**Radio-controlled drift robot with a mist cannon**

**Who needs it and why**
- A toy brand that sells through large retail chains, for children of six and up.
- It wants a fighting robot with a human upper body on wheeled legs, which drifts over the floor, talks, lights up and blows mist.
- The chains order once a year, ahead of Christmas, and ask for a new look each season. A second body colour must come from the same tools.

**Volume**
- 60,000 a year.

**Driving**
- Runs ahead, back and sideways without turning first, at 0.4 m/s or more, and spins on the spot.
- Climbs a 5° ramp in any direction.
- Doesn't tip over when it starts or stops.

**Size and mass**
- With level arms, at most 330 mm high, 240 mm wide and 240 mm long.
- At most 850 g.

**Play**
- 15 minutes a charge from a 3.7 V lithium cell. The cell is charged outside the robot on the brand's USB charger, which has a keyed two-pole socket of 2.5 mm pitch.
- Works with the brand's 2.4 GHz handset.
- A child poses both arms by hand, up to 80° above level. They stay put, also with a full water tank.
- The mist is cool. One filling is at least 6 ml, and spilt water stays away from the electrics.

**Rough handling and safety**
- A child leans on it: 100 N down on the carrying handle, or 50 N down on the head.
- Toy rules: the battery opens only with a tool, and its fastener stays on the cover. A finger probe of 5.6 mm can't reach the mist source.
- Indoor floors, with dust and hair.

**Who makes it**
- A toy moulder with a hand assembly line.
- The tool room can take on one mould with a slide for this product. All others must open straight.

## Design

**What the brief asks of the structure and the drives**

- Ramp: 0.85 kg × 9.81 × sin 5° = 0.73 N. With 3% for rolling, the robot needs 0.98 N.
- Leaning: the handle's middle lies 35 mm behind the robot's middle. On wheels set at 88 mm radius, the rear one takes 100 × (35 + 44)/132 = 60 N, and 63 N with its share of the weight.
- Current: a 600 mAh cell that lasts 15 minutes allows 2.4 A on average.

**Moving in every direction**

1. *Three omni wheels, 120° apart.* Two driven wheels and a castor can't go sideways. Four omni wheels can, but the fourth leg adds about 120 g, and on an uneven floor one wheel of four lifts and stops steering. Three always stand. The legs are rigid, one to the rear and two splayed forward.

2. *Two rows of rollers.* On a 52 mm wheel, the tread of a 16 mm roller covers 33° of the rim. Six in one row leave gaps of 27°, so the robot would hobble. A second row, staggered by 30°, closes them with 3° of overlap on each side. Each roller is a TPE tread moulded over an acetal sleeve, which runs dry on a 1.5 mm steel pin.

3. *Motor in the shin.* A motor in line with the axle would show as a 20 mm can beside each wheel. I stand it above the wheel, and a spur train leads down to the axle: 8:32, 10:40 and 12:44, with an idler in the last stage, 58.7 to 1.
   - Speed: 11,500/58.7 = 196 rpm, or 0.53 m/s at the rim without load. Sideways the rear wheel sets the pace, so that is the limit. Straight ahead it is 0.53/cos 30°, or about 0.6 m/s.
   - Torque: in the worst direction one wheel gives two thirds of the push, 0.65 N × 26 mm = 0.017 N m. The drive is rated at 0.02 N m.
   - Three stalled motors would draw 2.7 A, which with the mist unit exceeds the 3 A of switch and connector. The drivers therefore hold each motor to 0.6 A, which leaves 0.044 N m.

4. *Plain bearings.* The 3 mm axle turns in greased acetal bores on both sides of the wheel. When the outer row of rollers carries the leaning child, it sees about 480 N mm at the edge of the wheel's grip, or 180 MPa. A roller pin sees 63 × 16.8/8 = 132 N mm, or 400 MPa, if the sleeve spreads the load, and twice that if it doesn't. Axles and roller pins are therefore hardened. The pins need class 10.9, which yields at 940 MPa; that class has yet to be specified. Acetal gears mesh with nylon ones, since unlike plastics wear each other less.

**Carrying a leaning child**

5. *Legs trapped in a hip block.* Each hip has a 20 mm ball, a 15 mm stem and a square flange that keeps the wheel aligned. If the flange alone held the leg, the stem would see 63 N × 80 mm/310 mm³ = 16 MPa from the outer rollers. Even doubled at the flange's sharp root, that is below ABS's yield of about 40 MPa. The stem's bore takes the motor's leads.

6. *Waist.* The pelvis's back is screwed to two lugs of the hip block, and its neck rises into the trunk, where two more screws hold it. The front half hooks a flange over the trunk's floor.

7. *Head.* Its neck runs level into the trunk. 50 N at 27 mm gives 5 MPa in a wall of 2.3 mm.

**Arms that stay where they are put**

8. Servos would add weight and current for a motion that the child makes. A ratchet holds only in steps. An O-ring, squeezed by 17% round a hollow spigot, should hold about 0.3 N m, and the full cannon arm asks 0.077 kg × 9.81 × 55 mm = 0.04 N m. A lug stops the swing at 90° up and 20° down, so the leads in the bore aren't twisted off.

**Cool mist, and water near electrics**

9. A heater makes hot steam, so a perforated piezo disc does the work. A tank in the trunk would need a hose through the turning shoulder. The tank lies in the cannon instead, and only wires cross the joint. Two silicone seals keep the disc's solder joints dry, an O-ring seals the filler neck in the shell, and two drains lie underneath. The nozzle's 5 mm orifice stops the 5.6 mm probe.

**Power and leads**

10. A 14500 cell lies across the backpack, 39 mm behind the middle, where it balances the arms. One board carries receiver, controller, motor drivers and mist driver.
    - Motor pairs run down through waist, pelvis and hollow hips.
    - Supply, motor, mist, speaker and lamp leads each have their own plug series, so none fits a socket of another kind.
    - Eye and chest leads are long enough to plug in with the trunk open.

**Making 60,000 a year**

- Shells: moulded ABS, mostly 1.7 mm thick and coloured through, so a new colour needs only new granulate. Each half leaves its mould in one direction, and side openings are formed where core and cavity meet on leaning faces.
- The one slide goes to the tank, for its filler neck.
- Legs: all three come from one pair of tools.
- Gearbox housings: moulded acetal, which is also the bearing.
- Lenses: moulded blue polycarbonate.
- Plug and disc seals: pressed silicone.
- Pins and axles: headed from wire.
- Bought: 130 motors, cell, switch, speaker, piezo disc, LEDs, connectors, O-rings and screws.

**Order of assembly**

1. Pin the rollers and screw the wheels together.
2. Load and close the gearboxes, press on the wheels and screw on the forks.
3. Close each leg round its gearbox and glue in the knee discs.
4. Lay three hips in the hip block, close it, then screw on the pelvis.
5. Weld the tank, stack wick, seals and disc, and screw down the nozzle.
6. Close the arms over their leads, then build the head.
7. Screw the trunk's back to the waist, seat the arms, plug in and close the front.
8. Fit cell and hatch.

For service, the hatch has one captive screw, and four screws from behind open the trunk.

**Check against the brief**

- Size: met; 300 mm high, about 210 mm wide and 210 mm long with level arms.
- Mass: 700 g by budget, perhaps 760 g; to be weighed.
- All directions and spin: met by the layout.
- 0.4 m/s: 0.53 m/s sideways without load. A 3.5 V cell leaves 3.0 V at 1.6 A, hence 0.43 m/s, or about 0.40 with rolling drag: no margin. A smaller reduction must be worked out against the ramp; to be tested on a low cell.
- Ramp: 0.017 of 0.02 N m; to be tested.
- Tipping: to be tested. I estimate 2 m/s² at a full start, and tipping at 2.5. Stops rely on the controller's ramp, and its program is still to be written.
- 15 minutes: about 20 at an estimated 1.6 A; to be tested.
- Handset and charger: receiver and plug provided; to be tested with the brand's units.
- Arms: the 90° swing lifts them to 80° above level, met. Holding torque to be tested.
- Water: 330 mm² × 25 mm, less 1.4 ml for wick and fittings, is about 7 ml against 6, met. Mist and spill to be tested.
- Leaning: the ABS sections and the axle above hold by calculation, the roller pins only in class 10.9. Waist and handle still lack a sum. The whole path, roller pins first, is to be tested.
- Battery cover and finger probe: met.
- Second colour and one slide: met.
- Speech and light: a speaker and five blue lamps are provided; loudness and brightness to be tested.
- Dust and hair: not met. The axles and rollers have no seals, so hair can reach their bores; before release the hub's ends must be shielded, and the shields tested for rubbing and, with the rollers, on a hairy floor. The model still lacks these shields.

Trade-offs that I accept:
- The lamps dim under load.
- The 82 tapping screws are much handwork.

Still open:
- Only the keyed plug guards against a reversed cell; the board must get a blocking transistor.
- A sideways knock on the muzzle twists the elbow's split stub, which needs its own test. Keys or cement must keep its halves from slipping along the seam; the model has only two 2 mm pegs, 10 mm above the stub.

design.py (build123d, millimetres) builds the pieces and their assembly, and ends with product, the parts list, where each made piece names the folder of its shop programs. Its other words: bodies: what moves as one, the first standing still; joins: how the copies of a body hold; joints: a tree, each at 0 in the pose drawn; stops: copies that meet at the end of a range; couples: gears, screws, belts and cables; rolls: how it runs on the floor; springs: their two ends; cables: drawn only; order: each copy with the way it comes from, and how far; show: about six seconds of the product at work; along: threaded on before the wire is fixed; yearly: how many are made in a year; spec: the ratings, loads, sizes and flows of such a product; drives: what moves each axis; tools: tool points with their payload. Part 1 of 4:

FILE: design.py
"""Radio-controlled drift robot: a humanoid trunk on three legs with omni wheels, and a mist cannon."""

import math
from bisect import bisect
from collections import namedtuple
from functools import cache
from itertools import accumulate

from build123d import *


def slope(degrees):
    return math.tan(math.radians(degrees))


def polar(radius, degrees, x=0.0, y=0.0):
    return x + radius * math.cos(math.radians(degrees)), y + radius * math.sin(math.radians(degrees))


# ---------------------------------------------------------------- Mouldings
WALL = 1.7
DRAFT = 1.2
SHUT_OFF, CONE_SHUT_OFF = 3.2, 5  # lean of the flat and the round faces along which a core shuts on the cavity
LOFT_SECTIONS = 20
RELIEF = 0.6  # depth of grooves, height of raised plates
RIB = 1.3
ROOT = 0.5  # radius at the roots of ribs and bosses; walls meet inside in a radius of half the wall
PLAY = 0.1  # between mouldings that locate each other
SNUG = 0.02  # where screwed halves close on a piece and it must not rattle
LINE, LINE_DEEP = 0.7, 0.35  # width and depth of panel lines

# Shell screws: 2.6 x 8 tapping screws in spigoted bosses
SCREW_D, SCREW_L, SCREW_PILOT, SCREW_CLEAR, SCREW_WELL = 2.6, 8, 2.08, 2.9, 5.3
BOSS_D, WELL_BOSS_D, SPIGOT_D, SPIGOT_HIGH, SCREW_SEAT = 5.5, 7.6, 5, 1.2, 3
PEG_D, PEG_LONG = 2, 2  # pegs that key the halves of a shell with one screw
SMALL_D, SMALL_L, SMALL_PILOT, SMALL_CLEAR, SMALL_WELL, SMALL_BOSS = 2, 6, 1.6, 2.3, 4.3, 4.4  # 2 x 6 tapping screws for small parts

# ---------------------------------------------------------------- Leg (x out from the robot's middle, y above the floor, z from the seam)
LEG_ANGLES = {"left": -30, "rear": 90, "right": 210}
HIP_HEIGHT = 159.5
HIP_KEY, HIP_KEY_HALF, HIP_STEM_R, HIP_BORE_R = (10.5, 13.2), 8, 7.5, 3.8  # square flange and stem inside the hip block
HIP_BALL_R, HIP_WALL = 10, 3  # the wall is thick where the hip carries the leg in bending
HIP_NECK = ((HIP_STEM_R, 11.5), (HIP_STEM_R, 17), (HIP_BALL_R, 24), (HIP_BALL_R, 30.5), (9, 33), (7, 35.5), (3.5, 38.5))
HIP_ROOM = ((HIP_BORE_R, 8), (HIP_BORE_R, 17), (HIP_BALL_R - HIP_WALL, 24), (HIP_BALL_R - HIP_WALL, 29.7), (4.8, 33.2))
HIP_WIRE_WAY = ((29, 156.3, 1), (37, 149, 1), (44, 149, 1), (44, 159.3, 1), (29, 161.5, 1))
THIGH = ((30.3, 146), (35, 136.5), (47, 130.8), (63, 135), (66, 150), (46, 160), (31.5, 157.5))
THIGH_CAP = ((36, 146, 154, 162.4, 9, 3, 2.4), (44, 142, 151, 164.2, 15, 3, 2.5), (55, 138, 147, 161.5, 17.3, 3, 2.6), (63, 137, 145, 157.8, 17.6, 3, 2.7), (71, 136, 143, 153, 16, 3, 2.8))
THIGH_CAP_SIDE = ((37.5, 157.5), (45, 153), (57, 146), (66, 146.5), (68.5, 151), (68.5, 170), (37.5, 170))
THIGH_BAND = (62.5, 147.5, 67.3, 170)
THIGH_WEB = (63.3, 146.7, 66.8, 146.7 + WALL)  # inside, where thigh, cap and knee block meet
KNEE_BLOCK = ((42.7, 136), (44.5, 101), (58, 94.5), (76, 120), (82, 137), (82, 141), (76, 146), (66, 149.5), (52, 145))
KNEE_LINK = ((50.5, 140), (54, 122), (65.5, 120), (65.5, 130), (61, 147.5))
KNEE = (60.5, 111)
KNEE_DRUM = ((16.8, 0), (16.2, 22), (15, 24.6), (12.6, 26))
KNEE_HOLE, KNEE_FLAT = 17, 7  # the disc's socket
KNEE_DISC_R, KNEE_DISC_TOP = 11.3, 34
KNEE_PIVOT = (70.5, 142)
KNEE_PIVOT_DRUM = ((6.9, 0), (6.5, 15.6), (5.6, 16.8))
SHIN = ((54, 68, 88, 112, 18, 3.5, 2.3), (66, 68, 88, 113, 18.4, 3.5, 2.3), (74, 67, 86, 112.8, 19.8, 3.2, 2.2), (82, 65, 82, 112, 23.2, 2.8, 2.2),
        (92, 62, 78, 110, 27, 2.6, 2.02), (102, 59, 75, 107, 27.6, 2.6, 1.85), (112, 57, 72, 103.3, 25, 2.6, 1.95), (122, 57, 71, 98.8, 22.3, 2.6, 2.1),
        (132, 58, 70, 92.5, 20, 2.6, 2.3), (141, 60, 69, 86, 17.6, 2.6, 2.5), (151, 62, 68, 78.3, 14, 2.6, 2.6))
SHIN_GUARD = ((103, 52), (120, 52), (120, 149.5), (81.5, 149.5), (68.3, 124), (68.3, 103), (80.5, 80.5), (96, 80.5), (100.5, 67))
CALF = ((55, 66, 86, 107, 17.2, 4.5, 3), (72, 64.3, 85, 107, 17.5, 4.5, 3), (82, 61.8, 81, 105, 18.8, 4, 2.8), (94, 56.5, 75, 100, 19.3, 3.5, 2.6), (108, 52, 70, 94, 18, 3, 2.6))
CUFF = ((41, 68.5, 90, 112.3, 24, 3.6, 2.7), (48, 65.8, 89, 114.8, 26.2, 3.3, 2.5), (56, 63, 88, 116.2, 27.8, 2.9, 2.3), (64, 61, 87, 116.2, 27.3, 2.8, 2.25),
        (72, 60, 85, 114, 24.5, 2.8, 2.25), (81, 59.5, 84, 110, 20, 2.8, 2.25))
CUFF_SIDE = ((54, 48.5), (84, 44.5, 14), (122, 43), (122, 60.3), (98, 64, 12), (75, 69, 10), (54, 80.5))
CUFF_LIP = ((54, 75), (74, 64.5, 9), (96, 58.5, 10), (122, 51.5), (122, 84), (54, 84))
CUFF_TAB = ((38.3, 108.6, 110.3, 112.3, 7.5, 5, 3), (45, 107.6, 109.5, 112.8, 12.5, 5, 2.4))
KNEE_CAP = ((77.8, 140.5), (95, 120.5, 5), (108, 117.5), (108, 145.3), (80, 145.3))
SHIN_BAND, SHIN_BAND_WIDE = ((75.5, 114), (85, 114), (106.5, 91.3), (115, 89.5)), 3
SHIN_STRIPE = (109.3, 82.5, 116, 84.3)
SHIN_DIMPLES = ((75, 96), (81, 95.3), (78, 90.7), (84, 90), (81, 85.3))
CALF_STRUT = ((62.5, 95), (69.5, 80.5), (77.5, 83.5), (70, 98))
CALF_EYE, CALF_BRACE = (75.3, 76.6), ((80, 66), (83.5, 77), (93, 76.5))
CALF_ROD, STRUT_LINES, LINK_DIMPLE = ((58.5, 96), (64.9, 80)), (((72.7, 87.7), (68.4, 85.6)), ((73.7, 85.5), (69.4, 83.4))), (60.2, 131)
LEG_SCREWS = ((81, 138.5, 35), (102, 97.3, 15), (110.7, 51.5, -10), (65.1, 62.3, 188), (47.5, 125))

# ---------------------------------------------------------------- Gearbox (x across the leg, y above the floor, z out from the robot's middle)
WHEEL_R, WHEEL_OUT, ROW_GAP = 26, 88, 11
CHEEK_R, CASE_WALL = 15.5, 1.4
COVER_FACE, CASE_SEAM, CHEEK_BACK, FORK_INSIDE, FORK_FACE = 69.5, 73, 76.6, 99.5, 106
AXLE_D, AXLE_BORE, AXLE_GRIP = 3, 3.2, 2.94
AXLE_COLLAR_D, AXLE_COLLAR = 4.6, (CHEEK_BACK - CASE_WALL - 0.15, CHEEK_BACK + 0.15)  # runs in the case's wall; gear and wheel are pressed home against it
LEAD_IN = 0.25  # on shaft ends and pressed bores
# Spur train of 8:32, 10:40 and 12:44 over an idler, 58.7 to 1; each gear as (teeth, profile shift)
MODULE, DEDENDUM = 0.5, 1.4
PINION_THINNING, WHEEL_THINNING = 0.05, 0.13
MESH_PULL = 0.1  # the small shafts stand close, since the load parts their gears by the running play
AXLE_LIFT = (AXLE_BORE - AXLE_D) / 2  # the robot's weight lifts the axle toward the idler by this much
PINION, FIRST_WHEEL, FIRST_PINION, SECOND_WHEEL, SECOND_PINION, IDLER, OUTPUT = (8, 0.4), (32, -0.4), (10, 0.4), (40, -0.4), (12, 0.3), (50, -0.3), (44, 0.3)
# From the axle up: each mesh with the heading to the next shaft, and what is added to its centre distance
MESHES, MESH_ROOM = ((OUTPUT, IDLER, 90), (IDLER, SECOND_PINION, 90), (SECOND_WHEEL, FIRST_PINION, 104), (FIRST_WHEEL, PINION, 54)), (AXLE_LIFT, -MESH_PULL / 2, -MESH_PULL, -MESH_PULL)
CENTRES = [(MODULE * (wheel[0] + pinion[0]) / 2 + room, heading) for (wheel, pinion, heading), room in zip(MESHES, MESH_ROOM)]
SHAFTS = list(accumulate(CENTRES, lambda at, step: polar(*step, *at), initial=(0, WHEEL_R)))
AXLE_AT, IDLER_AT, SECOND_AT, FIRST_AT, MOTOR_AT = SHAFTS
SECOND_HUB_D = 8.6  # its gate lies on this hub, outside the case's boss and 0.9 from its floor
GEAR_BASE, GEAR_STEP, GEAR_TOP = 71.8, 75.1, 77.1  # the gears' two levels
IDLER_RIM, IDLER_HUB_TOP, SECOND_WHEEL_TOP, FIRST_WHEEL_WIDE = (71.4, 74.6), 74.3, 76.7, 2.2
PIN_D, PIN_SEAT, PIN_BORE, PIN_BOSS, PIN_FLOOR = 2, 2.04, 2.15, 4.4, 1
CASE_FLOOR, CHAMBER_BOTTOM, SLEEVE_END = 79.4, 52.7, 90
CASE_OUTLINE = ((-CHEEK_R, WHEEL_R - CHEEK_R, 15.1), (CHEEK_R, WHEEL_R - CHEEK_R, 15.1), (CHEEK_R, 63.5), (13, 67.5), (13, 77), (14.9, 80), (14.9, 94.8), (8.5, 94.8), (4.5, 100), (-0.5, 100),
                (-4.5, 94.8), (-9.2, 94.8), (-9.2, 87), (-13.4, 82), (-13.4, 67.5), (-CHEEK_R, 63.5))
COVER_SCREWS, COVER_PEGS = ((-12.3, 60.4), (12.3, 60.4), (2, 96)), ((-12.9, 36.8), (12.9, 36.8))
BRIDGE, FORK_SCREWS = (-10.3, 54, 10.3, 66.5), ((-6.8, 60.2), (6.8, 60.2))
CRADLE_RIB, CRADLE_JAWS, CRADLE_FLOOR = 1.5, (1.8, 4), 4.5  # the ribs in the shin: their thickness, jaws under and over the bridge, and reach
FORK_OUTLINE = ((-CHEEK_R, WHEEL_R - CHEEK_R, 15.1), (CHEEK_R, WHEEL_R - CHEEK_R, 15.1), (CHEEK_R, 54), (11.6, 58), (11.6, 65), (9, 69), (9, 83), (-6, 83), (-9, 69), (-11.6, 65), (-11.6, 58), (-CHEEK_R, 54))
MOTOR_D, MOTOR_FLATS, MOTOR_LONG, MOTOR_SHAFT, MOTOR_NOSE, MOTOR_TAIL = 20, 15, 25, (2, 9.5), (6, 1.6), (10, 2)  # standard 130 motor
SHAFT_PROUD, SHAFT_HOLE = 1.5, 3.2  # the 130 motor's shaft stands out of its pinion and ends free in a hole of the cover

# ---------------------------------------------------------------- Omni wheel (z along its axle)
ROLLERS, ROLLER_D, ROLLER_LONG = 6, 10.4, 16
ROLLER_PITCH_R, ROLLER_EDGE = WHEEL_R - ROLLER_D / 2, 0.6
SLEEVE_D, SLEEVE_LONG, SLEEVE_BORE, SLEEVE_COLLAR = 3.8, ROLLER_LONG + 0.4, 1.7, (5.2, 3)  # the roller's hard core
ROLLER_PIN = (1.5, 21)  # runs dry
SPOKE_R, SPOKE_THICK, PLATE_THICK, PLATE_FLOOR = 25.2, 4, 3.2, 1.6
HUB_D, HUB_HALF, CARRIER_RING, WHEEL_SCREW_R = 6.6, WHEEL_OUT - AXLE_COLLAR[1], (13.6, 16), 8.8

# ---------------------------------------------------------------- Hip block (x across, y backward, z from the hips' level)
HIP_BLOCK = ((0, -24), (13, -24), (14.9, -24.2), (28.4, -0.8), (31, 7, 3), (23.5, 22, 3), (14, 25), (0, 25))
HIP_UPPER_HIGH, HIP_LOWER_DEEP = 17.4, 11.5
HIP_LEDGE = ((25.5, 2.5), (30.5, 0.5), (32.8, 7, 2), (25, 23.6, 2), (16, 26.3), (15, 22))
HIP_SLEEVE = ((12.4, 17), (12.4, 28.4), (11.7, 29.8))
HIP_KEEL = ((-8.3, 11.6, 20.5, 4), (2, 12, 19.3, 3.6), (12, 11.5, 16.5, 3.2), (21, 10, 13.5, 3))
HIP_KEEL_ROOM = ((-7, *HIP_KEEL[0][1:]), *HIP_KEEL[1:])  # its front wall is thick where it joins the seats of both front legs
HIP_SCREWS = ((*polar(24.5, 30), 25), (*polar(24.5, 150), 155), (0, -19.3, 270))  # from below
RAIL_X, RAIL_Y = (10.8, 12.5), (4.6, 15)  # guides that the pelvis's floor slides along
HIP_LUG, HIP_LUG_SIZE = (21.5, 183), (10, 2.6, 4.2)  # two upright lugs are screwed to the pelvis's back; their width, thickness and height over the screw
WIRE_WAY_D = 10

# ---------------------------------------------------------------- Pelvis (x across, y above the floor, z from the seam)
PELVIS_SEAM = 4
# Apron and tail are cut away for the hip block: half width, lower edge and depth of the cut
PELVIS_MOUTH = {"front": (17.6, HIP_HEIGHT - HIP_LOWER_DEEP - 0.3, PELVIS_SEAM - HIP_BLOCK[0][1] + 0.5), "back": (23, 150, HIP_SLEEVE[-1][1] + 0.6 - PELVIS_SEAM)}
BELT = {"front": ((177, 30, (19, 28), (29.5, 16), 31.5), (185, 32, (21, 29), (33, 17), 35.5), (191, 32, (21, 29), (33, 17), 35.5), (196.8, 29, (19, 26), (28, 14), 30)),
        "back": ((177, 28, (21, 26), (30, 18), 31.5), (185, 30, (23, 28), (33.5, 18), 35.5), (191, 30, (23, 28), (33.5, 18), 35.5), (196.8, 25, (21, 23.5), (28, 15), 30))}
APRON = ((138.5, 33.6, (7.5, 32.7), (11, 24), 12.5), (141.5, 36.2, (8.5, 35.2), (12, 26), 13.2), (161, 42.4, (9.5, 41.2), (13.6, 31), 14.8), (181, 47.3, (10.3, 45.8), (17.5, 34), 19.5),
         (188, 45.3, (14, 43.3), (20.5, 33), 23), (196.5, 39.6, (17, 38), (22, 30), 24))
APRON_VENT = ((0, 183), (6.8, 183), (12.8, 195.3), (0, 195.3))
APRON_STRIP, APRON_PLATE = ((5.5, 143.5), (6.8, 161), (7.5, 179.5)), ((9.8, 142), (11.4, 161), (13.6, 178), (14.8, 182.6))
APRON_SLOTS = ((3.5, 184.7), (5.8, 187.2), (7, 190), (8.2, 192.8))
BELT_PAD = {"front": ((23.3, 194.2), (23.6, 187, 3), (28, 179), (30.8, 179), (32.6, 186), (32, 191.5), (28.5, 194.2)),
            "back": ((26, 194.2), (26.3, 187, 3), (28.5, 179), (30.8, 179), (32.6, 186), (32, 191.5), (28.5, 194.2))}
TAIL = ((163.5, 35.5, (15, 34), (18.5, 29), 19.3), (175, 38, (17, 36), (22.5, 29), 23.5), (183, 38.5, (15, 36.5), (20, 29), 21), (186.5, 33, (13, 32), (17, 26), 18))
TAIL_ARCH_R, TAIL_SLOT, TAIL_RIVET, TAIL_LINE = 13, (-13, 179, 13, 182.4, 1.6), (0, 180.7, 1.8), ((12.8, 168.5), (15.8, 174), (16.2, 178.5))
PELVIS_SCREWS = ((21.5, 191.5, 85), (-21.5, 191.5, 95))
WAIST_NECK, WAIST_FLANGE, WAIST_NECK_DEPTH = 15, (18, 199.1, 201.6), {"front": 14, "back": 17}
TRUNK_GATE, GATE_RELIEF = (19, 4), (0.8, 0.6)  # middle and width of the gates under the trunk's halves; the room beside and under their stubs in the pelvis's top
WAIST_SCREW, WAIST_TOP = (8, 205.3), 209.8  # the back half of the neck rises into the trunk and is screwed to it twice

# ---------------------------------------------------------------- Trunk (x across, y above the floor, z from the seam)
TRUNK_SEAM = 13  # behind the robot's middle
SHOULDER, SHOULDER_TILT = (69, 253), 10
SHOULDER_FACE = -15.3  # along the shoulder's axis
SOCKET = ((-47, -22, 0, 25, 28, 2.4, 2.3), (-39, -24.5, 0, 26, 29.5, 2.4, 2.3), (-30, -25.5, 0, 25.3, 29, 2.4, 2.3), (-23, -25, 0, 23.3, 27.3, 2.3, 2.2),
          (-18, -22.5, 0, 20.4, 24.3, 2.2, 2.1), (SHOULDER_FACE, -19.8, 0, 18.3, 21.5, 2.1, 2.1))
CHEST = ((0, 222.5, 238, 272, 44, 3.5, 2.2), (20, 223, 238, 272.5, 44, 3.5, 2.25), (29, 224, 240, 273, 41.8, 3.2, 2.35), (37, 226, 244, 272.4, 36.8, 2.6, 2.5),
         (43, 230, 247, 270.6, 30.2, 2.3, 2.6), (47.5, 236, 250, 267, 20, 2.2, 2.4))
BREAST = ((216, 52.5, (17, 50), (24, 39), 25), (222, 54.7, (16, 52.5), (24, 41), 26), (231, 55.4, (13.5, 53.5), (22, 41.5), 27), (242, 52.5, (12.5, 50.7), (21.5, 39.5), 27),
          (252, 51.2, (11.5, 49.3), (22, 37), 28), (262, 48.8, (10.5, 46.5), (23.5, 30), 30), (269, 41.5, (14, 39), (25.5, 22), 30.5), (276, 27, (20, 24), (28, 12), 30.5))
RIB_BAND = ((201.5, 44.5, (16, 39.5), (22, 28), 23.2), (205, 48.5, (18, 42.5), (26, 29), 27), (212.4, 54, (19.5, 46.5), (32.5, 29.5), 33.5),
            (218, 54, (19.5, 46.5), (34.5, 30.5), 35.4), (227.5, 44, (19, 40), (37.3, 29.5), 38.5), (235, 40, (19, 36), (36, 27), 38))
WAIST_LINE = ((196.9, 23.3), (202, 25), (214, 26.5), (232, 28.5))
WAIST_DEPTH = {"front": (36, 38, 40, 40), "back": (14, 17, 21, 24)}
WAIST_DRUM = ((0, 202.2, 224.5), (33, 202.2, 224.5), (36.2, 204.7, 223))
WAIST_DRUM_DEPTH = {"front": (17, 17, 14.5), "back": (6.5, 6.5, 4.2)}
WAIST_RIB = (25, 201, 25 + RIB, 222, 0.3)  # carries the waist's side wall on through the drum
HOOD_LINE = ((209, 14), (212, 19.5), (218, 24.5), (228, 30.5), (240, 34.5), (252, 36.5), (263, 36), (272, 34), (280, 28.5), (286, 20), (289.3, 10), (290.3, 4))
HOOD_DEPTH = {"front": ((10, 3), (12, 3), (14, 3), (16, 3), (18, 3), (18, 3), (18, 3), (15, 3), (11, 3), (8, 2.8), (5, 2.4), (2.5, 2.2)),
              "back": ((20, 4), (27, 4), (33, 4), (37, 4.2), (39, 4.4), (39, 4.4), (35.5, 4.2), (28, 3.6), (20.5, 3), (13, 2.6), (6, 2.3), (2.5, 2.2))}
COLLAR, COLLAR_FLOOR = ((9, 262.6, 2), (16, 268, 2), (18, 275, 2), (20, 281, 2), (11, 286.3, 4)), 5.5
COLLAR_RIM = ((0, 259), (11, 259.4), (19.3, 266), (21, 271.5), (0, 271.5))
BIB = ((0, 240.3), (12.3, 240.8), (18, 244.8), (18, 255.3), (15.3, 254), (13.3, 246), (10.3, 243.4), (0, 243))
BIB_STUD, BREAST_DISC = (7.4, 250.6), (229.7, 17)
CHEST_LENS, LENS_D, LENS_SEAT = (35, 246.5), 10.2, 26.5
CHEST_STUD, CHEST_PLATE = (42.3, 254), ((27.5, 257.5), (34, 257.5), (39.5, 264), (39.5, 270), (31, 271), (28.5, 264))
COLLAR_PLATE, WAIST_TAB = (22, 268, 26.5, 274), (-5.5, 198, 5.5, 203)
RIB_PLATE, HOSE_RIBS = ((21, 212.8), (23.5, 208), (31.5, 217.5), (32.5, 222.5), (24.5, 221)), ((32, 224.3), (32.6, 226.2), (33.2, 228.1))
LENS_GRID = (-2.4, 0, 2.4)
TRUNK_SCREWS, SCREW_EAR = ((37.3, 268.6), (-37.3, 268.6), (46.3, 232, 285), (-46.3, 232, 255)), ((4.6, 0), (4.3, 16), (3.7, 17))
SPEAKER_SLOTS, SLOT_WIDE, SLOT_FOOT = ((0, 282.5), (3.3, 282.3), (6.6, 281.3), (9.9, 278.3)), 1.5, 273.3
BACK_VENTS = (((36, 239.8), (43, 242.4)), ((35.3, 236.7), (43.3, 239.4)), ((34.6, 233.7), (42.5, 236.3)), ((34, 230.7), (40.5, 232.9)))
BLADES = ((1.2, ((33, 253.5), (40.2, 257, 3), (42.6, 263.3), (33, 263.3))), (RELIEF, ((33, 243.3), (43.2, 246, 2), (45.9, 256.5, 5), (46.6, 266), (33, 266))))  # height and outline
SOCKET_LINE = ((-19.3, -30), (-19.3, 30))
PACK_LINE, PACK_TAB = ((21.5, 218.5), (26, 227), (29.5, 237), (31.3, 249), (31.3, 262), (30.6, 268)), ((7.2, 205), (9.5, 213))
PACK_NOTCH, SPEAKER_BAR = ((10.5, 212.8), (15.5, 212.8), (18.1, 215.4), (17.9, 215.8), (15, 215.8), (11, 215.8)), (12.5, 272.2, 19, 273.8)
HATCH_LINES, POD_TAB = (((6.8, 268.6), (9.8, 265.9)), ((5.6, 263.2), (9, 264.2), (15, 264.8), (22.7, 262.6), (26.3, 257.4))), (13.2, 255, 17.2, 259)
HATCH = ((0, 231.3), (5.5, 231.3), (5.5, 244), (28.2, 244), (28.2, 269.9), (0, 269.9))
HATCH_SCREW, HATCH_SEAT, HATCH_PIVOT = (0, 235.6), 33.3, (0, 270, -30)
HATCH_TAB, TAB_LEVELS, HATCH_SWING = (4, 268.1, 10, 271.9), (23.5, 25.3), 265  # two tabs hook under the bay's top wall
INSERT_D, INSERT_LONG, HATCH_SCREW_SIZE = 3.5, 4, (2.5, 6)  # for an M2.5 heat-set insert
HATCH_GATE = (3, 1.2)  # width and depth, at the tongue's end; its stub lies in a relief under the backpack's skin
HATCH_PLATE, HATCH_WASHER = 2, (5.5, 0.5)  # a push-on washer under the hatch keeps its screw captive
BAY, BAY_FLOOR = (-26.9, 245.3, 26.9, 268.7), 18  # for a 14500 cell with its protection board
CELL_D, CELL_LONG, CELL_HEIGHT, CELL_RIBS = 14.5, 52, 253.4, (14, -14)
# The cell's connector hangs on a 55 and a 75 mm lead and lies in the finger groove above the cell: it is lifted out and pulled apart outside the bay
BATTERY_SOCKET, BATTERY_PLUG, PLUG_IN, PLUG_KEY, PLUG_GRIP = (13, 6.6, 4.2), (13, 5.2, 2.8), 5, 0.5, 0.04  # keyed, two poles at 2.5 mm pitch
CONNECTOR_HALF, CONNECTOR_Y, LEAD_HOLE = (BATTERY_SOCKET[0] + BATTERY_PLUG[0] - PLUG_IN) / 2, 266.6, (22.5, 265.2)
PACK_POD, PACK_SPINE = ((232.5, 6, 3.5, 3), (235, 7, 5.5, 2.8), (255, 7, 5.5, 2.8), (260, 6.3, 3.2, 2.6)), (-4.6, 246, 4.6, 264)
PACK_POD_AT, PACK_PANEL = (15.2, 0, 34.8), ((0, 217.5), (19.5, 217.5), (21, 230.3), (0, 230.3))
SWITCH_HEIGHT, SWITCH_FACE, SWITCH_SCREW_X, SWITCH_TRAVEL, KNOB, KNOB_SPARE = 224.7, 30, 9.5, 3, (8, 6), 0.4
HANDLE = ((20.6, 272), (27.4, 272), (24.8, 290.5, 2), (22.3, 295.6, 2.5), (0, 297.4, 14), (-22.3, 295.6, 2.5), (-24.8, 290.5, 2), (-27.4, 272), (-20.6, 272), (-18.4, 291.2, 3), (0, 292.6, 10), (18.4, 291.2, 3))
HANDLE_WEB = ((-21.5, 279.2), (-15.5, 283.8), (0, 287.2, 8), (15.5, 283.8), (21.5, 279.2), (20, 293), (-20, 293))
HANDLE_RECESS = ((20.9, 276), (18.9, 291.4, 3), (0, 293, 10), (-18.9, 291.4, 3), (-20.9, 276))
HANDLE_SEAT, HANDLE_THICK, HANDLE_SCREWS = 15.3, 13.5, ((23.5, 275), (-23.5, 275))
SPEAKER_D, SPEAKER_HEIGHT, SPEAKER_SEAT = 27, 269.3, 10
BOARD_SIZE, BOARD_HEIGHT, BOARD_SEAT, BOARD_THICK, BOARD_HOLE_PITCH = 48, 235.5, 4, 1.6, (37, 41)
BOARD_HOLES = [(i * BOARD_HOLE_PITCH[0] / 2, j * BOARD_HOLE_PITCH[1] / 2) for i in (-1, 1) for j in (-1, 1)]
# The board's sockets: middle, the way from pin 1 to pin 2, and pitch
PLUGS = {"battery": (19.5, -3, 90, 2.5), "switch": (19.5, -12, 90, 2.5), "left": (10, -20, 0, 2), "rear": (0, -20, 0, 2), "right": (-10, -20, 0, 2),
         "mist": (-20, -6, 90, 2), "speaker": (-10, 20.3, 0, 1.5), "eyes": (0, 20.5, 0, 1.25), "forearm": (20.5, 6.5, 90, 1.25), "left chest": (20.5, 13, 90, 1.25),
         "muzzle": (-20.5, 6.5, 90, 1.25), "right chest": (-20.5, 13, 90, 1.25)}
PLUS_ON_PIN_2 = ("speaker", "eyes", "forearm", "left chest", "muzzle", "right chest")  # their pin 1 is switched to minus
BOARD_CORNER, AERIAL = 3, (11, 21)

# ---------------------------------------------------------------- Head
HEAD_SEAM = -9
HEAD_LINE = ((265.5, 8), (268, 11.3), (275, 13.8), (283, 15.2), (290, 15), (295.3, 12.3), (298.5, 7.6), (299.5, 3.6))
HEAD_DEPTH = {"front": ((15.5, 2), (20, 1.9), (20.5, 1.75), (20, 1.75), (16.2, 2), (11, 2.2), (6, 2.2), (2.8, 2.2)),
              "back": ((5.5, 2.6), (8, 2.6), (10, 2.8), (11, 2.8), (10.5, 2.8), (8, 2.6), (4.8, 2.3), (2.5, 2.2))}
VISOR = ((6, 275.5), (11.6, 278.7), (13, 287.6, 0.5), (12.1, 287.6, 0.5), (7, 280.2), (5, 278.6))
VISOR_CORNER = ((11, 278.3), (17, 279.3), (17, 287.7), (12.6, 287.7))
VISOR_FLANGE, EYE_LED = (-10.3, 273.6, 10.3, 283), (0, 277)
MOUTH = ((0, 267.3), (5.2, 267.3), (5.8, 274.8), (0, 274.8))
CREST = ((0, 286), (4.2, 286), (5, 291.3), (7.8, 295.6), (0, 297))
BROW = ((0, 280), (4.4, 280), (6.2, 281.4), (11.8, 290), (10.5, 292.5), (5.6, 284.8), (0, 284.4))
CREST_LINES, MOUTH_LINE = (((-3.4, 288), (3.4, 288)), ((-3.7, 290), (3.7, 290))), (3.3, 268.6, 4, 273.5)
HEAD_SCREW = (0, 288.6)
HEAD_PEGS = [(side * x, y) for x, y in ((9.3, 271), (11.3, 290.8)) for side in (1, -1)]  # under and over the visor, so that face and crown each bear on the back half
NECK, NECK_SCREW, NECK_SEAT = (-6.6, 265.8, 6.6, 278.3, 2), (0, 274.8), 2.6
NECK_WALL = 2.3  # for 50 N on the head
NECK_WIRES = (-2.5, 268.3, 2.5, 271.8, 0.6)  # passes the lamp's plug

# ---------------------------------------------------------------- Upper arm (x along the shoulder's axis, y up the arm, z from the seam)
PAULDRON = ((-15, -18.8, 0, 18, 20.5, 2.1, 2.1), (-11, -20.5, 0, 20.8, 23.8, 2.2, 2.1), (-4, -22, 0, 23.3, 26.6, 2.3, 2.1), (4, -22.3, 0, 23.8, 27.2, 2.3, 2.1),
            (11, -21, 0, 22, 24.8, 2.3, 2.1), (15, -18.5, 0, 19, 21, 2.2, 2.1), (16.6, -15.5, 0, 16, 17, 2.1, 2.1))
SHOULDER_BOSS = ((13.4, 10), (13.4, 18.2), (11.8, 20))
ARM_STRAP = (10, -28.2, 17.6, -6)
PAULDRON_LINE, PAULDRON_NOTCH, BICEPS_LINE = ((12.5, -13), (12.5, 30)), ((-2.3, -9), (2.3, -9), (0, -5.2)), (-27.3, -21)
BICEPS = ((-28.5, 13, (9, 12.4), (13.2, 7.5), 14), (-8.5, 14.5, (9.8, 14), (13.8, 9), 14.6))
ARM_SHANK = ((-35.5, 10.4, (8, 10), (11.3, 6.5), 12), (-23.5, 11.4, (8.6, 11), (12, 7), 12.7))
ARM_MIDDLE, ELBOW_DROP, ARM_SCREW = 2.5, 49, (1, -0.8)
ARM_PEGS, ARM_RIB, ARM_RIB_FLOOR = ((-8, -25.5), (13, -25.5), (6, 19.6)), 0.9, 3
# Shoulder spigot: journal, flange with a stop lug, and a groove for the friction ring
JOURNAL_R, FLANGE_R, FLANGE_X, SPIGOT_BORE_R, SPIGOT_FOOT = 9.5, 11.8, (-21.2, -17.2), (4.6, 6.3), 2.3
RING_BORE, RING_CORD, RING_X, RING_SEAT_R = 14, 2, -24, 8.65
LUG_R, LUG_HALF, ARM_RANGE = 15.8, 5.5, (-90, 20)
# Keyed stub in the elbow, for 67 N across the muzzle: half its width and depth, its wall, the flange's reach, and the gusset at the flange's root
STUB_WIDE, STUB_DEEP, STUB_WALL, STUB_FLANGE, STUB_GUSSET = 6.3, 6.5, 2.6, 9, 0.7
ELBOW_WALL, SHANK_FLOOR = 4, 3  # the elbow's top wall and the flange are alike
LEAD_CLIP, LEAD_SLOT = (-5, -9), (1.8, 3.2)  # a slotted rib holds the leads clear of boss and pegs while the arm is closed
# Couplers between the arms' leads and the forearms' pigtails: width, thickness, length and pitch; their rear ends, and the rib that seats them
LAMP_COUPLER, MIST_COUPLER = (4.6, 3.8, 11, 1.25), (6, 5, 14, 2)
COUPLER_X, COUPLER_Y, COUPLER_RIB = {"forearm": 0, "muzzle": 4.8, "mist": -3}, 14.5, 18.6

# ---------------------------------------------------------------- Forearms (x up, y ahead of the elbow, z from the seam)
ELBOW_DRUM, ELBOW_TOP = ((15, 0), (14.7, 8), (13.6, 9.4), (11.6, 9.7), (11.3, 12.3), (10, 13.5)), 13.4
ELBOW_BLOCK = ((ELBOW_TOP, -11), (ELBOW_TOP, 20), (-12, 20), (-12, 4), (4, -11))
FOREARM = ((11.6, -19, -1.5, 16, 0.94), (15, -20.3, -1.5, 17.3, 0.98), (26, -21, -1.5, 17.6, 1), (40, -21, -2, 17, 0.98), (50, -20.5, -2, 16.5, 0.95))
FOREARM_DEPTH = {"outer": 23, "inner": 18.5}
ELBOW_GUARD = ((-10.5, -11.5, -1, 10.5, 23, 4, 4), (-6, -15.5, -1, 12.7, 25, 4, 4), (1, -16.5, -1, 13, 25.6, 4, 4), (9, -16.8, -1, 13, 25.6, 3.7, 3.7), (14, -17.6, -1, 14.5, 25.3, 3.2, 3.3),
               (26, -19, -1.5, 15.5, 24.6, 2.6, 2.7), (42, -15, -2, 11, 21, 2.2, 2.2))
WRIST_RING = ((43, -21.8, -2.5, 17.2, 0.98), (45, -23.3, -2.5, 18, 1.02), (52, -23.2, -2.5, 17.7, 1.01), (55, -20.5, -2.5, 15.5, 0.9))
FIST_LINE = ((49, -17.5, 13.5), (62, -18.5, 14), (72, -18.5, 13.5), (79, -18, 12.8), (83, -16.5, 11))
FIST_DEPTH = {"outer": (17.5, 18, 14.5, 9.8, 5), "inner": (11.5, 13, 13, 11.5, 8)}
FINGER_GAPS, KNUCKLES, HAND_PLATE = (-10.4, -2.7, 5), (74.5, 79.3), (-15.5, 56, 11, 69.5, 2)
THUMB = ((10.5, 58), (7.5, 77), 3.4, 11)
HAND_SLOT, HAND_BAR = (-11, 60.5, 6.5, 64.9, 2), (-9, 62.1, 4.5, 63.3)
ARM_LENS, ARM_LENS_SEAT, ARM_LED = ((10.3, 24.5, 1), (5.5, 11.5, 1), (-3.8, 10.3, 1), (-10, 21, 1), (-6.3, 33, 1), (5.3, 35.5, 1)), 17, (0, 22.5)
FOREARM_SCREWS = {"outer": ((-16.3, 26, 180),), "inner": ((0, 0), (-3, 60))}
CANNON = ((22, -8, 3, 14, 11, 2.4, 2.2), (34, -14, 2, 18.6, 14, 2.5, 2.2), (50, -20, 2, 22.6, 16.6, 2.6, 2.1), (68, -23, 2, 24.2, 17.8, 2.6, 2.1),
          (84, -22, 2, 22.6, 17.4, 2.5, 2.1), (92, -17.5, 3, 20.2, 16.2, 2.3, 2.05), (97, -12, 3.5, 17.8, 14.2, 2.1, 2))
UNDER_BARREL = ((48, -19, -12, -5, 7, 2.2, 2.2), (68, -26, -15, -5, 11.5, 2.2, 2.2), (88, -27.6, -17, -7, 12, 2.2, 2.2), (94.5, -26.6, -17.5, -9, 10.6, 2.2, 2.2))
UNDER_MUZZLE_X, UNDER_MUZZLE = -18, ((7.6, 90), (7.6, 98.5), (6.3, 100.2))
CANNON_WRIST = ((8, -11.6, 0, 12.6, 8.6, 2.8, 2.8), (20, -13.5, 0, 13, 11.5, 2.8, 2.8), (42, -13, 0, 12, 12, 2.8, 2.8))
CANNON_PIPES = (((5.8, 21), (5.8, 45.5), 8, 17), ((9, 36.5), (-15, 59), 6, 17.3), ((-13, 50), (-14.5, 70), 5, 14))
CANNON_DISC, CANNON_DISC_DRUM = (-4.5, 83), ((9.6, 0), (9.1, 18), (7.8, 19.8))
CANNON_COWL = ((12, 95.5), (9, 88), (13, 82), (19, 82), (21, 86), (26, 86), (26, 95.5))
CANNON_BRACKET = ((6.5, 93), (4, 94.5), (-8, 94.5), (-15, 89), (-15.5, 80))
CANNON_PLATE = ((-1, 58), (9, 52), (16, 56), (17.5, 69), (12, 73), (3, 71))
GRIP_AT, GRIP_HEADING, GRIP = (-6, 32.5), 216, ((7.4, 0), (7.4, 19), (8.6, 27.5), (7.6, 29.5))
PIPE_LINE, CANNON_VENTS, ELBOW_PAD = ((-3, 28), (14.5, 28)), [((-6, y), (-1.5, y)) for y in (62, 65.5, 69)], (5.4, -20, 10.4, -5)
CANNON_SCREWS = ((18.8, 75, 5), (-18, 76), (0, 0), polar(23, GRIP_HEADING, *GRIP_AT))
MUZZLE_RISE, MUZZLE_BACK, MUZZLE_FLANGE_R = 3.5, 93.6, 12.9
MUZZLE = ((12, 1.6), (11.9, 4.6), (11.4, 5.2), (11.3, 7), (10.6, 7.5), (10.5, 9.2), (9.9, 9.7), (9.8, 11.2), (9.1, 12))
MUZZLE_BORE_R = 7.6
FILLER_CAP, FILLER_CAP_AT = (18, 12.4), -1

# ---------------------------------------------------------------- Mist unit (x up from the muzzle's axis, z along it)
TANK_MOUTH, TANK_LONG, TANK_WALL, WELD_RIDGE = 68.5, 26.5, 1.4, 0.3
TANK_RIM, TANK_FLOOR = TANK_MOUTH - WELD_RIDGE, TANK_WALL - TANK_LONG - WELD_RIDGE  # the floor is measured from the lid
TANK = ((-9.5, -10.5, 3), (6.5, -10.5, 2), (13.7, -5, 1.5), (13.7, 5, 1.5), (6.5, 10.5, 2), (-9.5, 10.5, 3))
FILLER_Y, FILLER_D, FILLER_NECK_D, FILLER_TOP, PLUG_RING = 53, 6.4, 8.8, 21.7, 0.35
WICK_D, WICK_SPRING = 8, (6.5, 0.35, 6.5, 10)  # the spring's outside, wire, fitted and free length
LID_THICK, DISC_D, DISC_THICK, SEAL_D, RETAINER_SEAT, RETAINER_SCREW_Y = 1.5, 16, 0.7, 19.2, 7, 12.6
SEAL_FITTED, SEAL_SQUEEZE, SEAL_WEB, SEAL_LIP_R, LEAD_NOTCH = 2, 0.35, 0.9, (4.8, 5.6), 3.2
DISC_SEAT = LID_THICK + SEAL_FITTED
NOZZLE_SEAT = DISC_SEAT + DISC_THICK + SEAL_FITTED
ORIFICE_D, NOZZLE_LAP = 5, 5.2  # the smallest toy finger probe is 5.6 across
NECK_RING, NECK_RING_X, NECK_GROOVE = (8.5, 1.5), 19.5, (1.2, 2)  # the O-ring round the filler neck: bore and cord, its place, its groove's depth and width
DRAINS, DRAIN_D = ((-27.6, 88), (-15, 0)), 1.8
NOZZLE_R, NOZZLE_BORE_R, CANNON_LED = 8.7, (6.8, 7.3), (15.3, 86.5)

# ---------------------------------------------------------------- Shapes of a half shell
# A half shell is drawn on its parting plane z = 0 and leaves the mould toward +z.
# Each shape takes w, how far it lies inside the skin: 0 gives the skin, WALL the room in it.
PLUS_X, MINUS_X, PLUS_Y, MINUS_Y, PLUS_Z, MINUS_Z = (1, 0, 0), (-1, 0, 0), (0, 1, 0), (0, -1, 0), (0, 0, 1), (0, 0, -1)


def arch(y, x0, crest, x1, high, n0, n1, lean, shear):
    """A section from x0 over its crest to x1. n0, n1: how full each side is (2 an ellipse, 5 nearly square)."""
    fine = []
    for k in range(401):
        t = k * math.pi / 400
        n, half = (n1, x1 - crest) if k < 200 else (n0, x0 - crest)
        z = high * math.sin(t) ** (2 / n) if 0 < k < 400 else 0
        x = crest + (half - math.copysign(min(lean * z, 0.6 * abs(half)), half)) * abs(math.cos(t)) ** (2 / n)
        fine.append(Vector(x, y + shear * z, z))
    run = [0, *accumulate((b - a).length for a, b in zip(fine, fine[1:]))]
    spots = [(bisect(run, s := run[-1] * k / 14) - 1, s) for k in range(1, 14)]
    points = [fine[0], *(fine[i] + (fine[i + 1] - fine[i]) * ((s - run[i]) / (run[i + 1] - run[i])) for i, s in spots), fine[-1]]
    ways = [Vector(-lean, way * shear, way).normalized() * (run[-1] / 14) for way in (1, -1)]
    return Edge.make_spline(points, ways, parameters=list(range(15)), scale=False)


def even(rows, count):
    """Rows at even steps, on curves that pass through the given ones and never overshoot them."""
    steps = [math.hypot(b[0] - a[0], max(abs(v - u) for u, v in zip(a[1:5], b[1:5]))) for a, b in zip(rows, rows[1:])]
    rates = [[(v - u) / h for u, v in zip(a, b)] for a, b, h in zip(rows, rows[1:], steps)]
    slopes = [rates[0], *([2 * p * q / (p + q) if p * q > 0 else 0 for p, q in zip(a, b)] for a, b in zip(rates, rates[1:])), rates[-1]]
    out = []
    for i in range(count):
        s, k = i * sum(steps) / (count - 1), 0
        while k < len(steps) - 1 and s > steps[k]:
            s, k = s - steps[k], k + 1
        t, h = s / steps[k], steps[k]
        out.append([(1 + 2 * t) * (1 - t) ** 2 * a + t * (1 - t) ** 2 * h * p + t * t * (3 - 2 * t) * b + t * t * (t - 1) * h * q
                    for a, b, p, q in zip(rows[k], rows[k + 1], slopes[k], slopes[k + 1])])
    return out


def row_at(rows, y):
    k = min(max(bisect([r[0] for r in rows], y), 1), len(rows) - 1)
    return [a + (b - a) * (y - rows[k - 1][0]) / (rows[k][0] - rows[k - 1][0]) for a, b in zip(rows[k - 1], rows[k])]


@cache
def body(rows, w=0.0):
    """A smooth solid along Y through rows (y, x0, crest, x1, height, n0, n1), or centred rows (y, half width, height, n)."""
    rows = even([r if len(r) > 4 else (r[0], -r[1], 0, r[1], r[2], r[3], r[3]) for r in rows], 60)
    if w:
        moved = []
        for k, r in enumerate(rows):
            a, b = rows[max(k - 3, 0)], rows[min(k + 3, 59)]
            step = [w * min(math.hypot(1, (b[i] - a[i]) / (b[0] - a[0])), 3.5) for i in (1, 3, 4)]
            x0, x1 = min(r[1] + step[0], r[2] - 0.8), max(r[3] - step[1], r[2] + 0.8)
            moved.append([r[0], x0, r[2], x1, max(r[4] - step[2], 0.8), *r[5:]])
        y0, y1 = rows[0][0] + max(w, 0), rows[-1][0] - max(w, 0)
        rows = [row_at(moved, y0), *(r for r in moved if y0 + 0.1 < r[0] < y1 - 0.1), row_at(moved, y1)]
    rows, arches = even(rows, LOFT_SECTIONS), []
    for k, r in enumerate(rows):
        a, b = rows[max(k - 1, 0)], rows[min(k + 1, len(rows) - 1)]
        steep = min(math.hypot(1, max(abs(b[1] - a[1]), abs(b[3] - a[3])) / (b[0] - a[0])), 4)
        arches.append(arch(*r, slope(2 * DRAFT) * steep, slope(DRAFT) * (1 - 2 * k / (len(rows) - 1)) ** 3))
    skin = Shell.make_loft([Wire([a]) for a in arches]).face()
    rails, ends = (skin.edges().sort_by(lambda e: (e @ 0.5).Z)[part] for part in (slice(2), slice(2, 4)))
    chords = [Edge.make_line(e @ 0, e @ 1) for e in ends]
    return Solid(Shell([skin, Face(Wire([*rails, *chords])), *(Face(Wire([e, c])) for e, c in zip(ends, chords))]))


def inset(outline, w):
    """A polygon moved inward by w (one size, or one for each side), corners mitred."""
    sizes = w if isinstance(w, list) else [w] * len(outline)
    turn = math.copysign(1, sum(a[0] * b[1] - b[0] * a[1] for a, b in zip(outline, [*outline[1:], outline[0]])))
    moved = []
    for k, p in enumerate(outline):
        here = Vector(p[0], p[1])
        a, b = (here - Vector(*outline[k - 1][:2])).normalized(), (Vector(*outline[(k + 1) % len(outline)][:2]) - here).normalized()
        bend = a.cross(b).Z
        shift = (b * sizes[k - 1] - a * sizes[k]) * (turn / bend) if abs(bend) > 0.3 else Vector(-a.Y - b.Y, a.X + b.X) * (turn * (sizes[k - 1] + sizes[k]) / 2 / (1 + a.dot(b)))
        moved.append((p[0] + shift.X, p[1] + shift.Y, *(max(c - turn * sizes[k] * bend / (1 + a.dot(b)), 0.3) for c in p[2:])))
    return moved


def rim(outline, place):
    """A closed wire through an outline's corners, each put in space by place(x, y). A third number rounds its corner by that much along each side."""
    corners, marks = [Vector(place(*p[:2])) for p in outline], []
    for k, (p, c) in enumerate(zip(outline, corners)):
        sides = [q - c for q in (corners[k - 1], corners[(k + 1) % len(corners)])]
        marks.append([c + s.normalized() * min(p[2], *(0.49 * t.length for t in sides)) for s in sides] if len(p) > 2 else [c, c])
    edges = []
    for k, (a, b) in enumerate(marks):
        edges += ([Edge.make_tangent_arc(a, corners[k] - a, b)] if len(outline[k]) > 2 else []) + [Edge.make_line(b, marks[(k + 1) % len(marks)][0])]
    return Wire(edges)

def slab(outline, z0, z1, w=0.0, draft=DRAFT, bevel=0.0):
    """The outline raised from z0 to z1 less w. It narrows upward by draft (a pocket, with draft below 0, widens), and its top edge may be bevelled."""
    top = z1 - w
    levels = [(z0, 0), (top - bevel, 0), (top, bevel)] if bevel else [(z0, 0), (top, 0)]
    return Solid.make_loft([rim(inset(outline, w + more + (z - z0) * slope(draft)), lambda x, y: (x, y, z)) for z, more in levels], ruled=True)


def pocket(outline, floor, w=0.0, top=60.0, draft=DRAFT / 2):
    """What the cavity's steel takes out down to floor; with w, the wall round it too."""
    return slab(inset(outline, -w), floor - w, top, draft=-draft)


def window(outline, z0, z1, bevel=0.0):
    """An opening that the core forms in a side wall. It has the outline at z1, and widens toward the parting."""
    return slab(outline, z0, z1 - (w := (z1 - z0) * slope(SHUT_OFF)), -w, SHUT_OFF, bevel)


def shut_off(core, heading, reach):
    """A core that passes through a side wall, cut off in a leaning face that meets the parting plane at a reach along the heading."""
    return core.split(Plane((*polar(reach, heading), 0), z_dir=(*polar(1, heading), slope(SHUT_OFF))), Keep.BOTTOM)


def both(half):
    """An outline that is symmetric about x = 0, from its right half."""
    return [*half, *((-p[0], *p[1:]) for p in reversed(half) if p[0])]


def oblong(x0, y0, x1, y1, *corner):
    return [(x0, y0, *corner), (x1, y0, *corner), (x1, y1, *corner), (x0, y1, *corner)]


def stroke(path, width):
    """The outline of a line of that width along a path."""
    ends = [[(2 * a[0] - b[0], 2 * a[1] - b[1])] for a, b in (path[:2], path[:-3:-1])]
    longer = ends[0] + list(path) + ends[1] + [(1e4, 1e4)]
    return inset(longer, width / 2)[1:-2] + inset(longer, -width / 2)[1:-2][::-1]


def turned(profile, at=(0, 0, 0), along=(0, 0, 1)):
    """A solid of revolution from (radius, height) points; it is closed along its axis."""
    place = Plane(at, z_dir=along, x_dir=(0, 0, -1) if abs(along[2]) < 0.5 else (*polar(1, 200), 0))
    points = [(0, profile[0][1]), *profile, (0, profile[-1][1])]
    points = [p for p, q in zip(points, [None, *points]) if p != q]
    return Solid.revolve(Face(Wire.make_polygon([place.from_local_coords((r, 0, z)) for r, z in points])), 360, Axis(at, along))


def post(x, y, d, z0, z1, draft=DRAFT / 2):
    """A round post or core pin, d across at z0, that narrows toward z1 (widens, with draft below 0)."""
    return turned([(d / 2, z0), (d / 2 - abs(z1 - z0) * slope(draft), z1)], (x, y, 0))


def drum(x, y, profile, w=0.0):
    """A round boss on the parting plane, from (radius, height) points."""
    section = inset([(-9, -9), (profile[0][0], -9), *profile, (-9, profile[-1][1])], w)[2:-1]
    return turned([(section[0][0], 0), *section[1:]], (x, y, 0))


def upper(solid):
    return solid.split(Plane.XY, Keep.TOP)


def barrel(at, heading, profile, w=0.0):
    """Half of a round body whose axis lies in the parting plane, from (radius, length) points. Its end faces are slightly coned, for draft."""
    (r0, s0), (r1, s1) = profile[0], profile[-1]
    section = inset([(-9, s0 - (r0 + 9) * slope(DRAFT)), *profile, (-9, s1 + (r1 + 9) * slope(DRAFT))], w)[1:-1]
    tips = [(0.6, s + way * (r - 0.6) * slope(DRAFT)) for (r, s), way in ((section[0], -1), (section[-1], 1))]
    return upper(turned([tips[0], *section, tips[1]], (*at, 0), (*polar(1, heading), 0)))


@cache
def plated(rows, w=0.0, smooth=False, corner=2.5):
    """Armour along Y with a crowned face, bevelled flanks and soft corners, through rows (y, height, (x, z), (x, z), half width at the parting)."""
    outlines = [[(r[4], 0), (*r[3], corner), (*r[2], corner), (0, r[1], 30), (-r[2][0], r[2][1], corner), (-r[3][0], r[3][1], corner), (-r[4], 0)] for r in rows]
    ys, wires = [r[0] for r in rows], []
    for k, (y, outline) in enumerate(zip(ys, outlines)):
        i, j, sizes = max(k - 1, 0), min(k + 1, len(rows) - 1), []
        end = (k == 0) - (k == len(rows) - 1)
        for e in range(6):
            side = (Vector(*outline[e + 1][:2]) - Vector(*outline[e][:2])).normalized()
            rise = sum(((Vector(*outlines[j][c][:2]) - Vector(*outlines[i][c][:2])).cross(side).Z for c in (e, e + 1))) / 2 / (ys[j] - ys[i])
            sizes.append(w * max(math.hypot(1, rise) - end * rise, 0.3))
        wires.append(rim(inset(outline, [*sizes, 0]), lambda x, z: (x, y + end * (w + z * slope(DRAFT)), z)))
    return Solid.make_loft(wires, ruled=not smooth)


def within(a, b):
    """What two solids have in common."""
    common = a.intersect(b)
    return Compound(common.solids())


def eased(solid, edges, radius, above=PLAY):
    """A solid with those of the edges rounded that lie above a level, so that its rim on the parting plane stays sharp."""
    return solid.fillet(radius, [edge for edge in edges if (edge @ 0.5).Z > above]) if radius else solid


def coved(solid, w, *ways):
    """A room whose end faces, those that look along the ways, meet its sides in a radius of half the wall w."""
    return eased(solid, [edge for way in ways for edge in solid.faces().sort_by(Axis((0, 0, 0), way))[-1].edges()], w / 2)


def trimmed(rows, outline, w):
    """A body cut to an outline; as a room, it has a radius of half the wall along the cut."""
    both_shapes = body(rows, w), slab(outline, -1, 40, w)
    common = within(*both_shapes)
    return eased(common, new_edges(*both_shapes, combined=common), w / 2)


def rooted(solid, *features, added=False, above=PLAY):
    """A room less ribs and bosses, or a skin with them added, with their roots rounded."""
    joined = Compound((solid.fuse if added else solid.cut)(*features).solids())
    return eased(joined, new_edges(solid, *features, combined=joined), ROOT, above)


def panel(solid, outline, base=-1.0):
    """The part of a body that stands over an outline: a raised plate, if the body is a little fuller than the skin."""
    return within(solid, slab(outline, base, 60, draft=DRAFT / 2))


def sunk(solid, outline, floor=-1.0):
    """What lies over an outline outside a body: a groove or recess, if the body is a little slimmer than the skin."""
    return Compound(pocket(outline, floor).cut(solid).solids())


def lines(solid, paths, floor=-1.0, width=LINE):
    """Panel lines along paths, down to a body that is a little slimmer than the skin."""
    return [sunk(solid, stroke(path, width), floor) for path in paths]


def ledge(skin, floor, outline):
    """A groove or recess on a steep flank, down to a slimmer body. The outline's first half is its lower edge, where it runs out on a level ledge and leaves no lip."""
    half, stations = len(outline) // 2, []
    sides = [[Vector(p) for p in side] for side in (outline[:half], outline[:half - 1:-1])]
    for k in range(half - 1):
        steps = math.ceil((sides[0][k + 1] - sides[0][k]).length / 4)
        stations += [[side[k] + (side[k + 1] - side[k]) * (n / steps) for side in sides] for n in range(k > 0, steps + 1)]
    sections = []
    for low, high in stations:
        out, level = (low - high).normalized(), Vector(0, 0, height(skin, low.X, low.Y))
        corners = [high + level, low + out + level, low + out + level + Vector(0, 0, 12), high - out * (12 * slope(DRAFT)) + level + Vector(0, 0, 12)]
        sections.append(Wire.make_polygon(corners))
    return Compound(Solid.make_loft(sections, ruled=True).cut(floor).solids())


def pipe(a, b, r, z, w=0.0):
    """A ridge with rounded ends from a to b, whose back is a pipe of radius r at height z."""
    length, heading = math.dist(a, b), math.degrees(math.atan2(b[1] - a[1], b[0] - a[0]))
    end = [(s * r, k * r, z + k * r, 3.7) for s, k in ((0, 0.55), (0.2, 0.82), (0.6, 1))]
    return Pos(*a) * Rot(0, 0, heading - 90) * body((*end, *((length - row[0], *row[1:]) for row in reversed(end))), w)


def across(rows, w=0.0):
    """A body along X through rows (x, y0, crest, y1, height, n0, n1)."""
    return body(tuple((-r[0], *r[1:]) for r in reversed(rows)), w).rotate(Axis.Z, 90)


def twice(rows):
    """Rows for both sides of x = 0."""
    return (*((-r[0], *r[1:]) for r in reversed(rows) if r[0]), *rows)


def pair(*solids):
    """Features and their mirror images on the other side of x = 0."""
    return [*solids, *(solid.mirror(Plane.YZ) for solid in solids)]


def ring(x, y, outer, inner, z0, z1):
    """Cut from the skin, a shallow round groove."""
    return hole(x, y, outer, z0, z1).cut(hole(x, y, inner, z0 - 1, z1 + 1))


def well(x, y, d, floor, top=60.0):
    """What a core pin of the cavity takes out down to floor; cut from the room, it is a boss."""
    return post(x, y, d, floor, top, -DRAFT / 2)


def rib(x0, y0, x1, y1, floor=-1.0):
    """Cut from the room, a rib that runs from the wall down to floor."""
    return pocket(oblong(x0, y0, x1, y1), floor)


def hole(x, y, d, z0, z1):
    """A short, straight hole or seat."""
    return post(x, y, d, z0, z1, 0)


def height(solid, x, y):
    """How high a solid stands over a point of the parting plane."""
    return max((point.Z for point, _ in solid.find_intersection_points(Axis((x, y, -5), (0, 0, 1)))), default=0)


# skin: the outside, which the cavity forms; room: what the core forms; pegs: what stands beyond the parting plane
Moulding = namedtuple("Moulding", "skin room pegs", defaults=((),))


def screwed(skin, room, heads=(), threads=(), rounded=False):
    """A half shell with its screw bosses: deep wells at heads, spigots with pilot holes at threads; a spigot bottoms in its bore.
    A third number is the heading of a wall close by: the boss is tied to it, and the well is drawn out toward it, which takes off its feather edge."""
    wells, bosses, bores, spigots = [], [], [], []
    for x, y, *wall in heads:
        wells.append(turned([(SCREW_CLEAR / 2, 1), (SCREW_CLEAR / 2, SCREW_SEAT), (SCREW_WELL / 2, SCREW_SEAT), (SCREW_WELL / 2 + 60 * slope(DRAFT / 2), SCREW_SEAT + 60)], (x, y, 0)))
        wells += [well(*polar(1.4, heading, x, y), SCREW_WELL - 0.3, max(height(skin, *polar(WELL_BOSS_D / 2, heading, x, y)) - 0.2, SCREW_SEAT + 0.5)) for heading in wall]
        bosses.append(well(x, y, WELL_BOSS_D, -1))
        bores.append(hole(x, y, SPIGOT_D + 2 * PLAY, 0, SPIGOT_HIGH))
    for x, y, *_ in threads:
        pilot = post(x, y, SCREW_PILOT, 0, min(max(height(room, x, y) - 0.3, SCREW_L - 2), 18))
        bosses.append(well(x, y, BOSS_D + 0.1, -1))
        bores.append(pilot)
        spigots.append(turned([(SPIGOT_D / 2, 0), (SPIGOT_D / 2, 0.3 - SPIGOT_HIGH), (SPIGOT_D / 2 - 0.3, -SPIGOT_HIGH)], (x, y, 0)).cut(hole(x, y, SCREW_PILOT, -2, 1)))
    ties = [pocket(stroke([(x, y), polar(7.5, heading, x, y)], BOSS_D - 0.7), -1) for x, y, *wall in (*heads, *threads) for heading in wall]
    room = rooted(room, *bosses[0].fuse(*bosses[1:], *ties).solids()) if rounded else room.cut(*bosses, *ties)
    return Moulding(skin.cut(*wells) if wells else skin, room.fuse(*bores), spigots)


def bossed(room, x, y, face, deep, foot):
    """A room with two screw bosses, at x and -x, that are tied down to the floor at foot."""
    bosses = pair(well(x, y, BOSS_D + 0.1, face), rib(x - RIB / 2, foot, x + RIB / 2, y, face))
    return room.cut(*bosses).fuse(*pair(post(x, y, SCREW_PILOT, max(face - 1, 0), face + deep)))


def keyed(moulding, places, sockets):
    """A half shell with pegs on bosses beside its wall, or with the sockets that take them."""
    room = moulding.room.cut(*(well(x, y, SMALL_BOSS, -1) for x, y in places))
    if sockets:
        return moulding._replace(room=room.fuse(*(hole(x, y, PEG_D + PLAY, 0, PEG_LONG + 0.4) for x, y in places)))
    pegs = [turned([(PEG_D / 2, 0), (PEG_D / 2, 0.3 - PEG_LONG), (PEG_D / 2 - 0.3, -PEG_LONG)], (x, y, 0)) for x, y in places]
    return Moulding(moulding.skin, room, [*moulding.pegs, *pegs])


def hollowed(moulding, mirrored=False):
    """The piece that a moulding gives."""
    with BuildPart() as piece:
        add(moulding.skin)
        add(moulding.room, mode=Mode.SUBTRACT)
        if moulding.pegs:
            add(list(moulding.pegs))
        if mirrored:
            mirror(about=Plane.XY, mode=Mode.REPLACE)
    return piece.part


# ---------------------------------------------------------------- Legs
def thigh_form(w):
    return [slab(THIGH, 0, 15.6, w, bevel=6.5 - 0.6 * w), within(across(THIGH_CAP, w), slab(THIGH_CAP_SIDE, -1, 40, w))]


def leg_form(w):
    with BuildPart() as form:
        add(trimmed(SHIN, SHIN_GUARD, w))
        add(body(CALF, w))
        add(trimmed(CUFF, CUFF_SIDE, w))
        add(drum(*KNEE, KNEE_DRUM, w))
        add(slab(KNEE_BLOCK, 0, 14.3, w, bevel=3))
        add(thigh_form(w))
        add(slab(KNEE_LINK, 0, 19, w, bevel=1.5))
        add(drum(*KNEE_PIVOT, KNEE_PIVOT_DRUM, w))
        add(barrel((0, HIP_HEIGHT), 0, HIP_NECK, w))
    return form.part


def cradle(x):
    """A notched rib in the shin. Two in each half close all round the gearbox's drafted bridge, between its case and its fork; a chamfer clears the bridge's root"""
    _, y0, half, y1 = BRIDGE
    tight = (x - CASE_FLOOR) * slope(DRAFT / 2) - SNUG
    notch = slab(oblong(x - 2, y0, x + 4, y1), 0, half, tight - half * slope(DRAFT / 2), DRAFT / 2).split(Plane.XY.offset(half - tight), Keep.BOTTOM)
    jaws = rib(x, y0 - CRADLE_JAWS[0], x + CRADLE_RIB, y1 + CRADLE_JAWS[1], CRADLE_FLOOR)
    notched = jaws.cut(notch)
    return notched.chamfer(ROOT - PLAY, None, [edge for edge in new_edges(jaws, notch, combined=notched) if edge.bounding_box().max.X < x + PLAY])
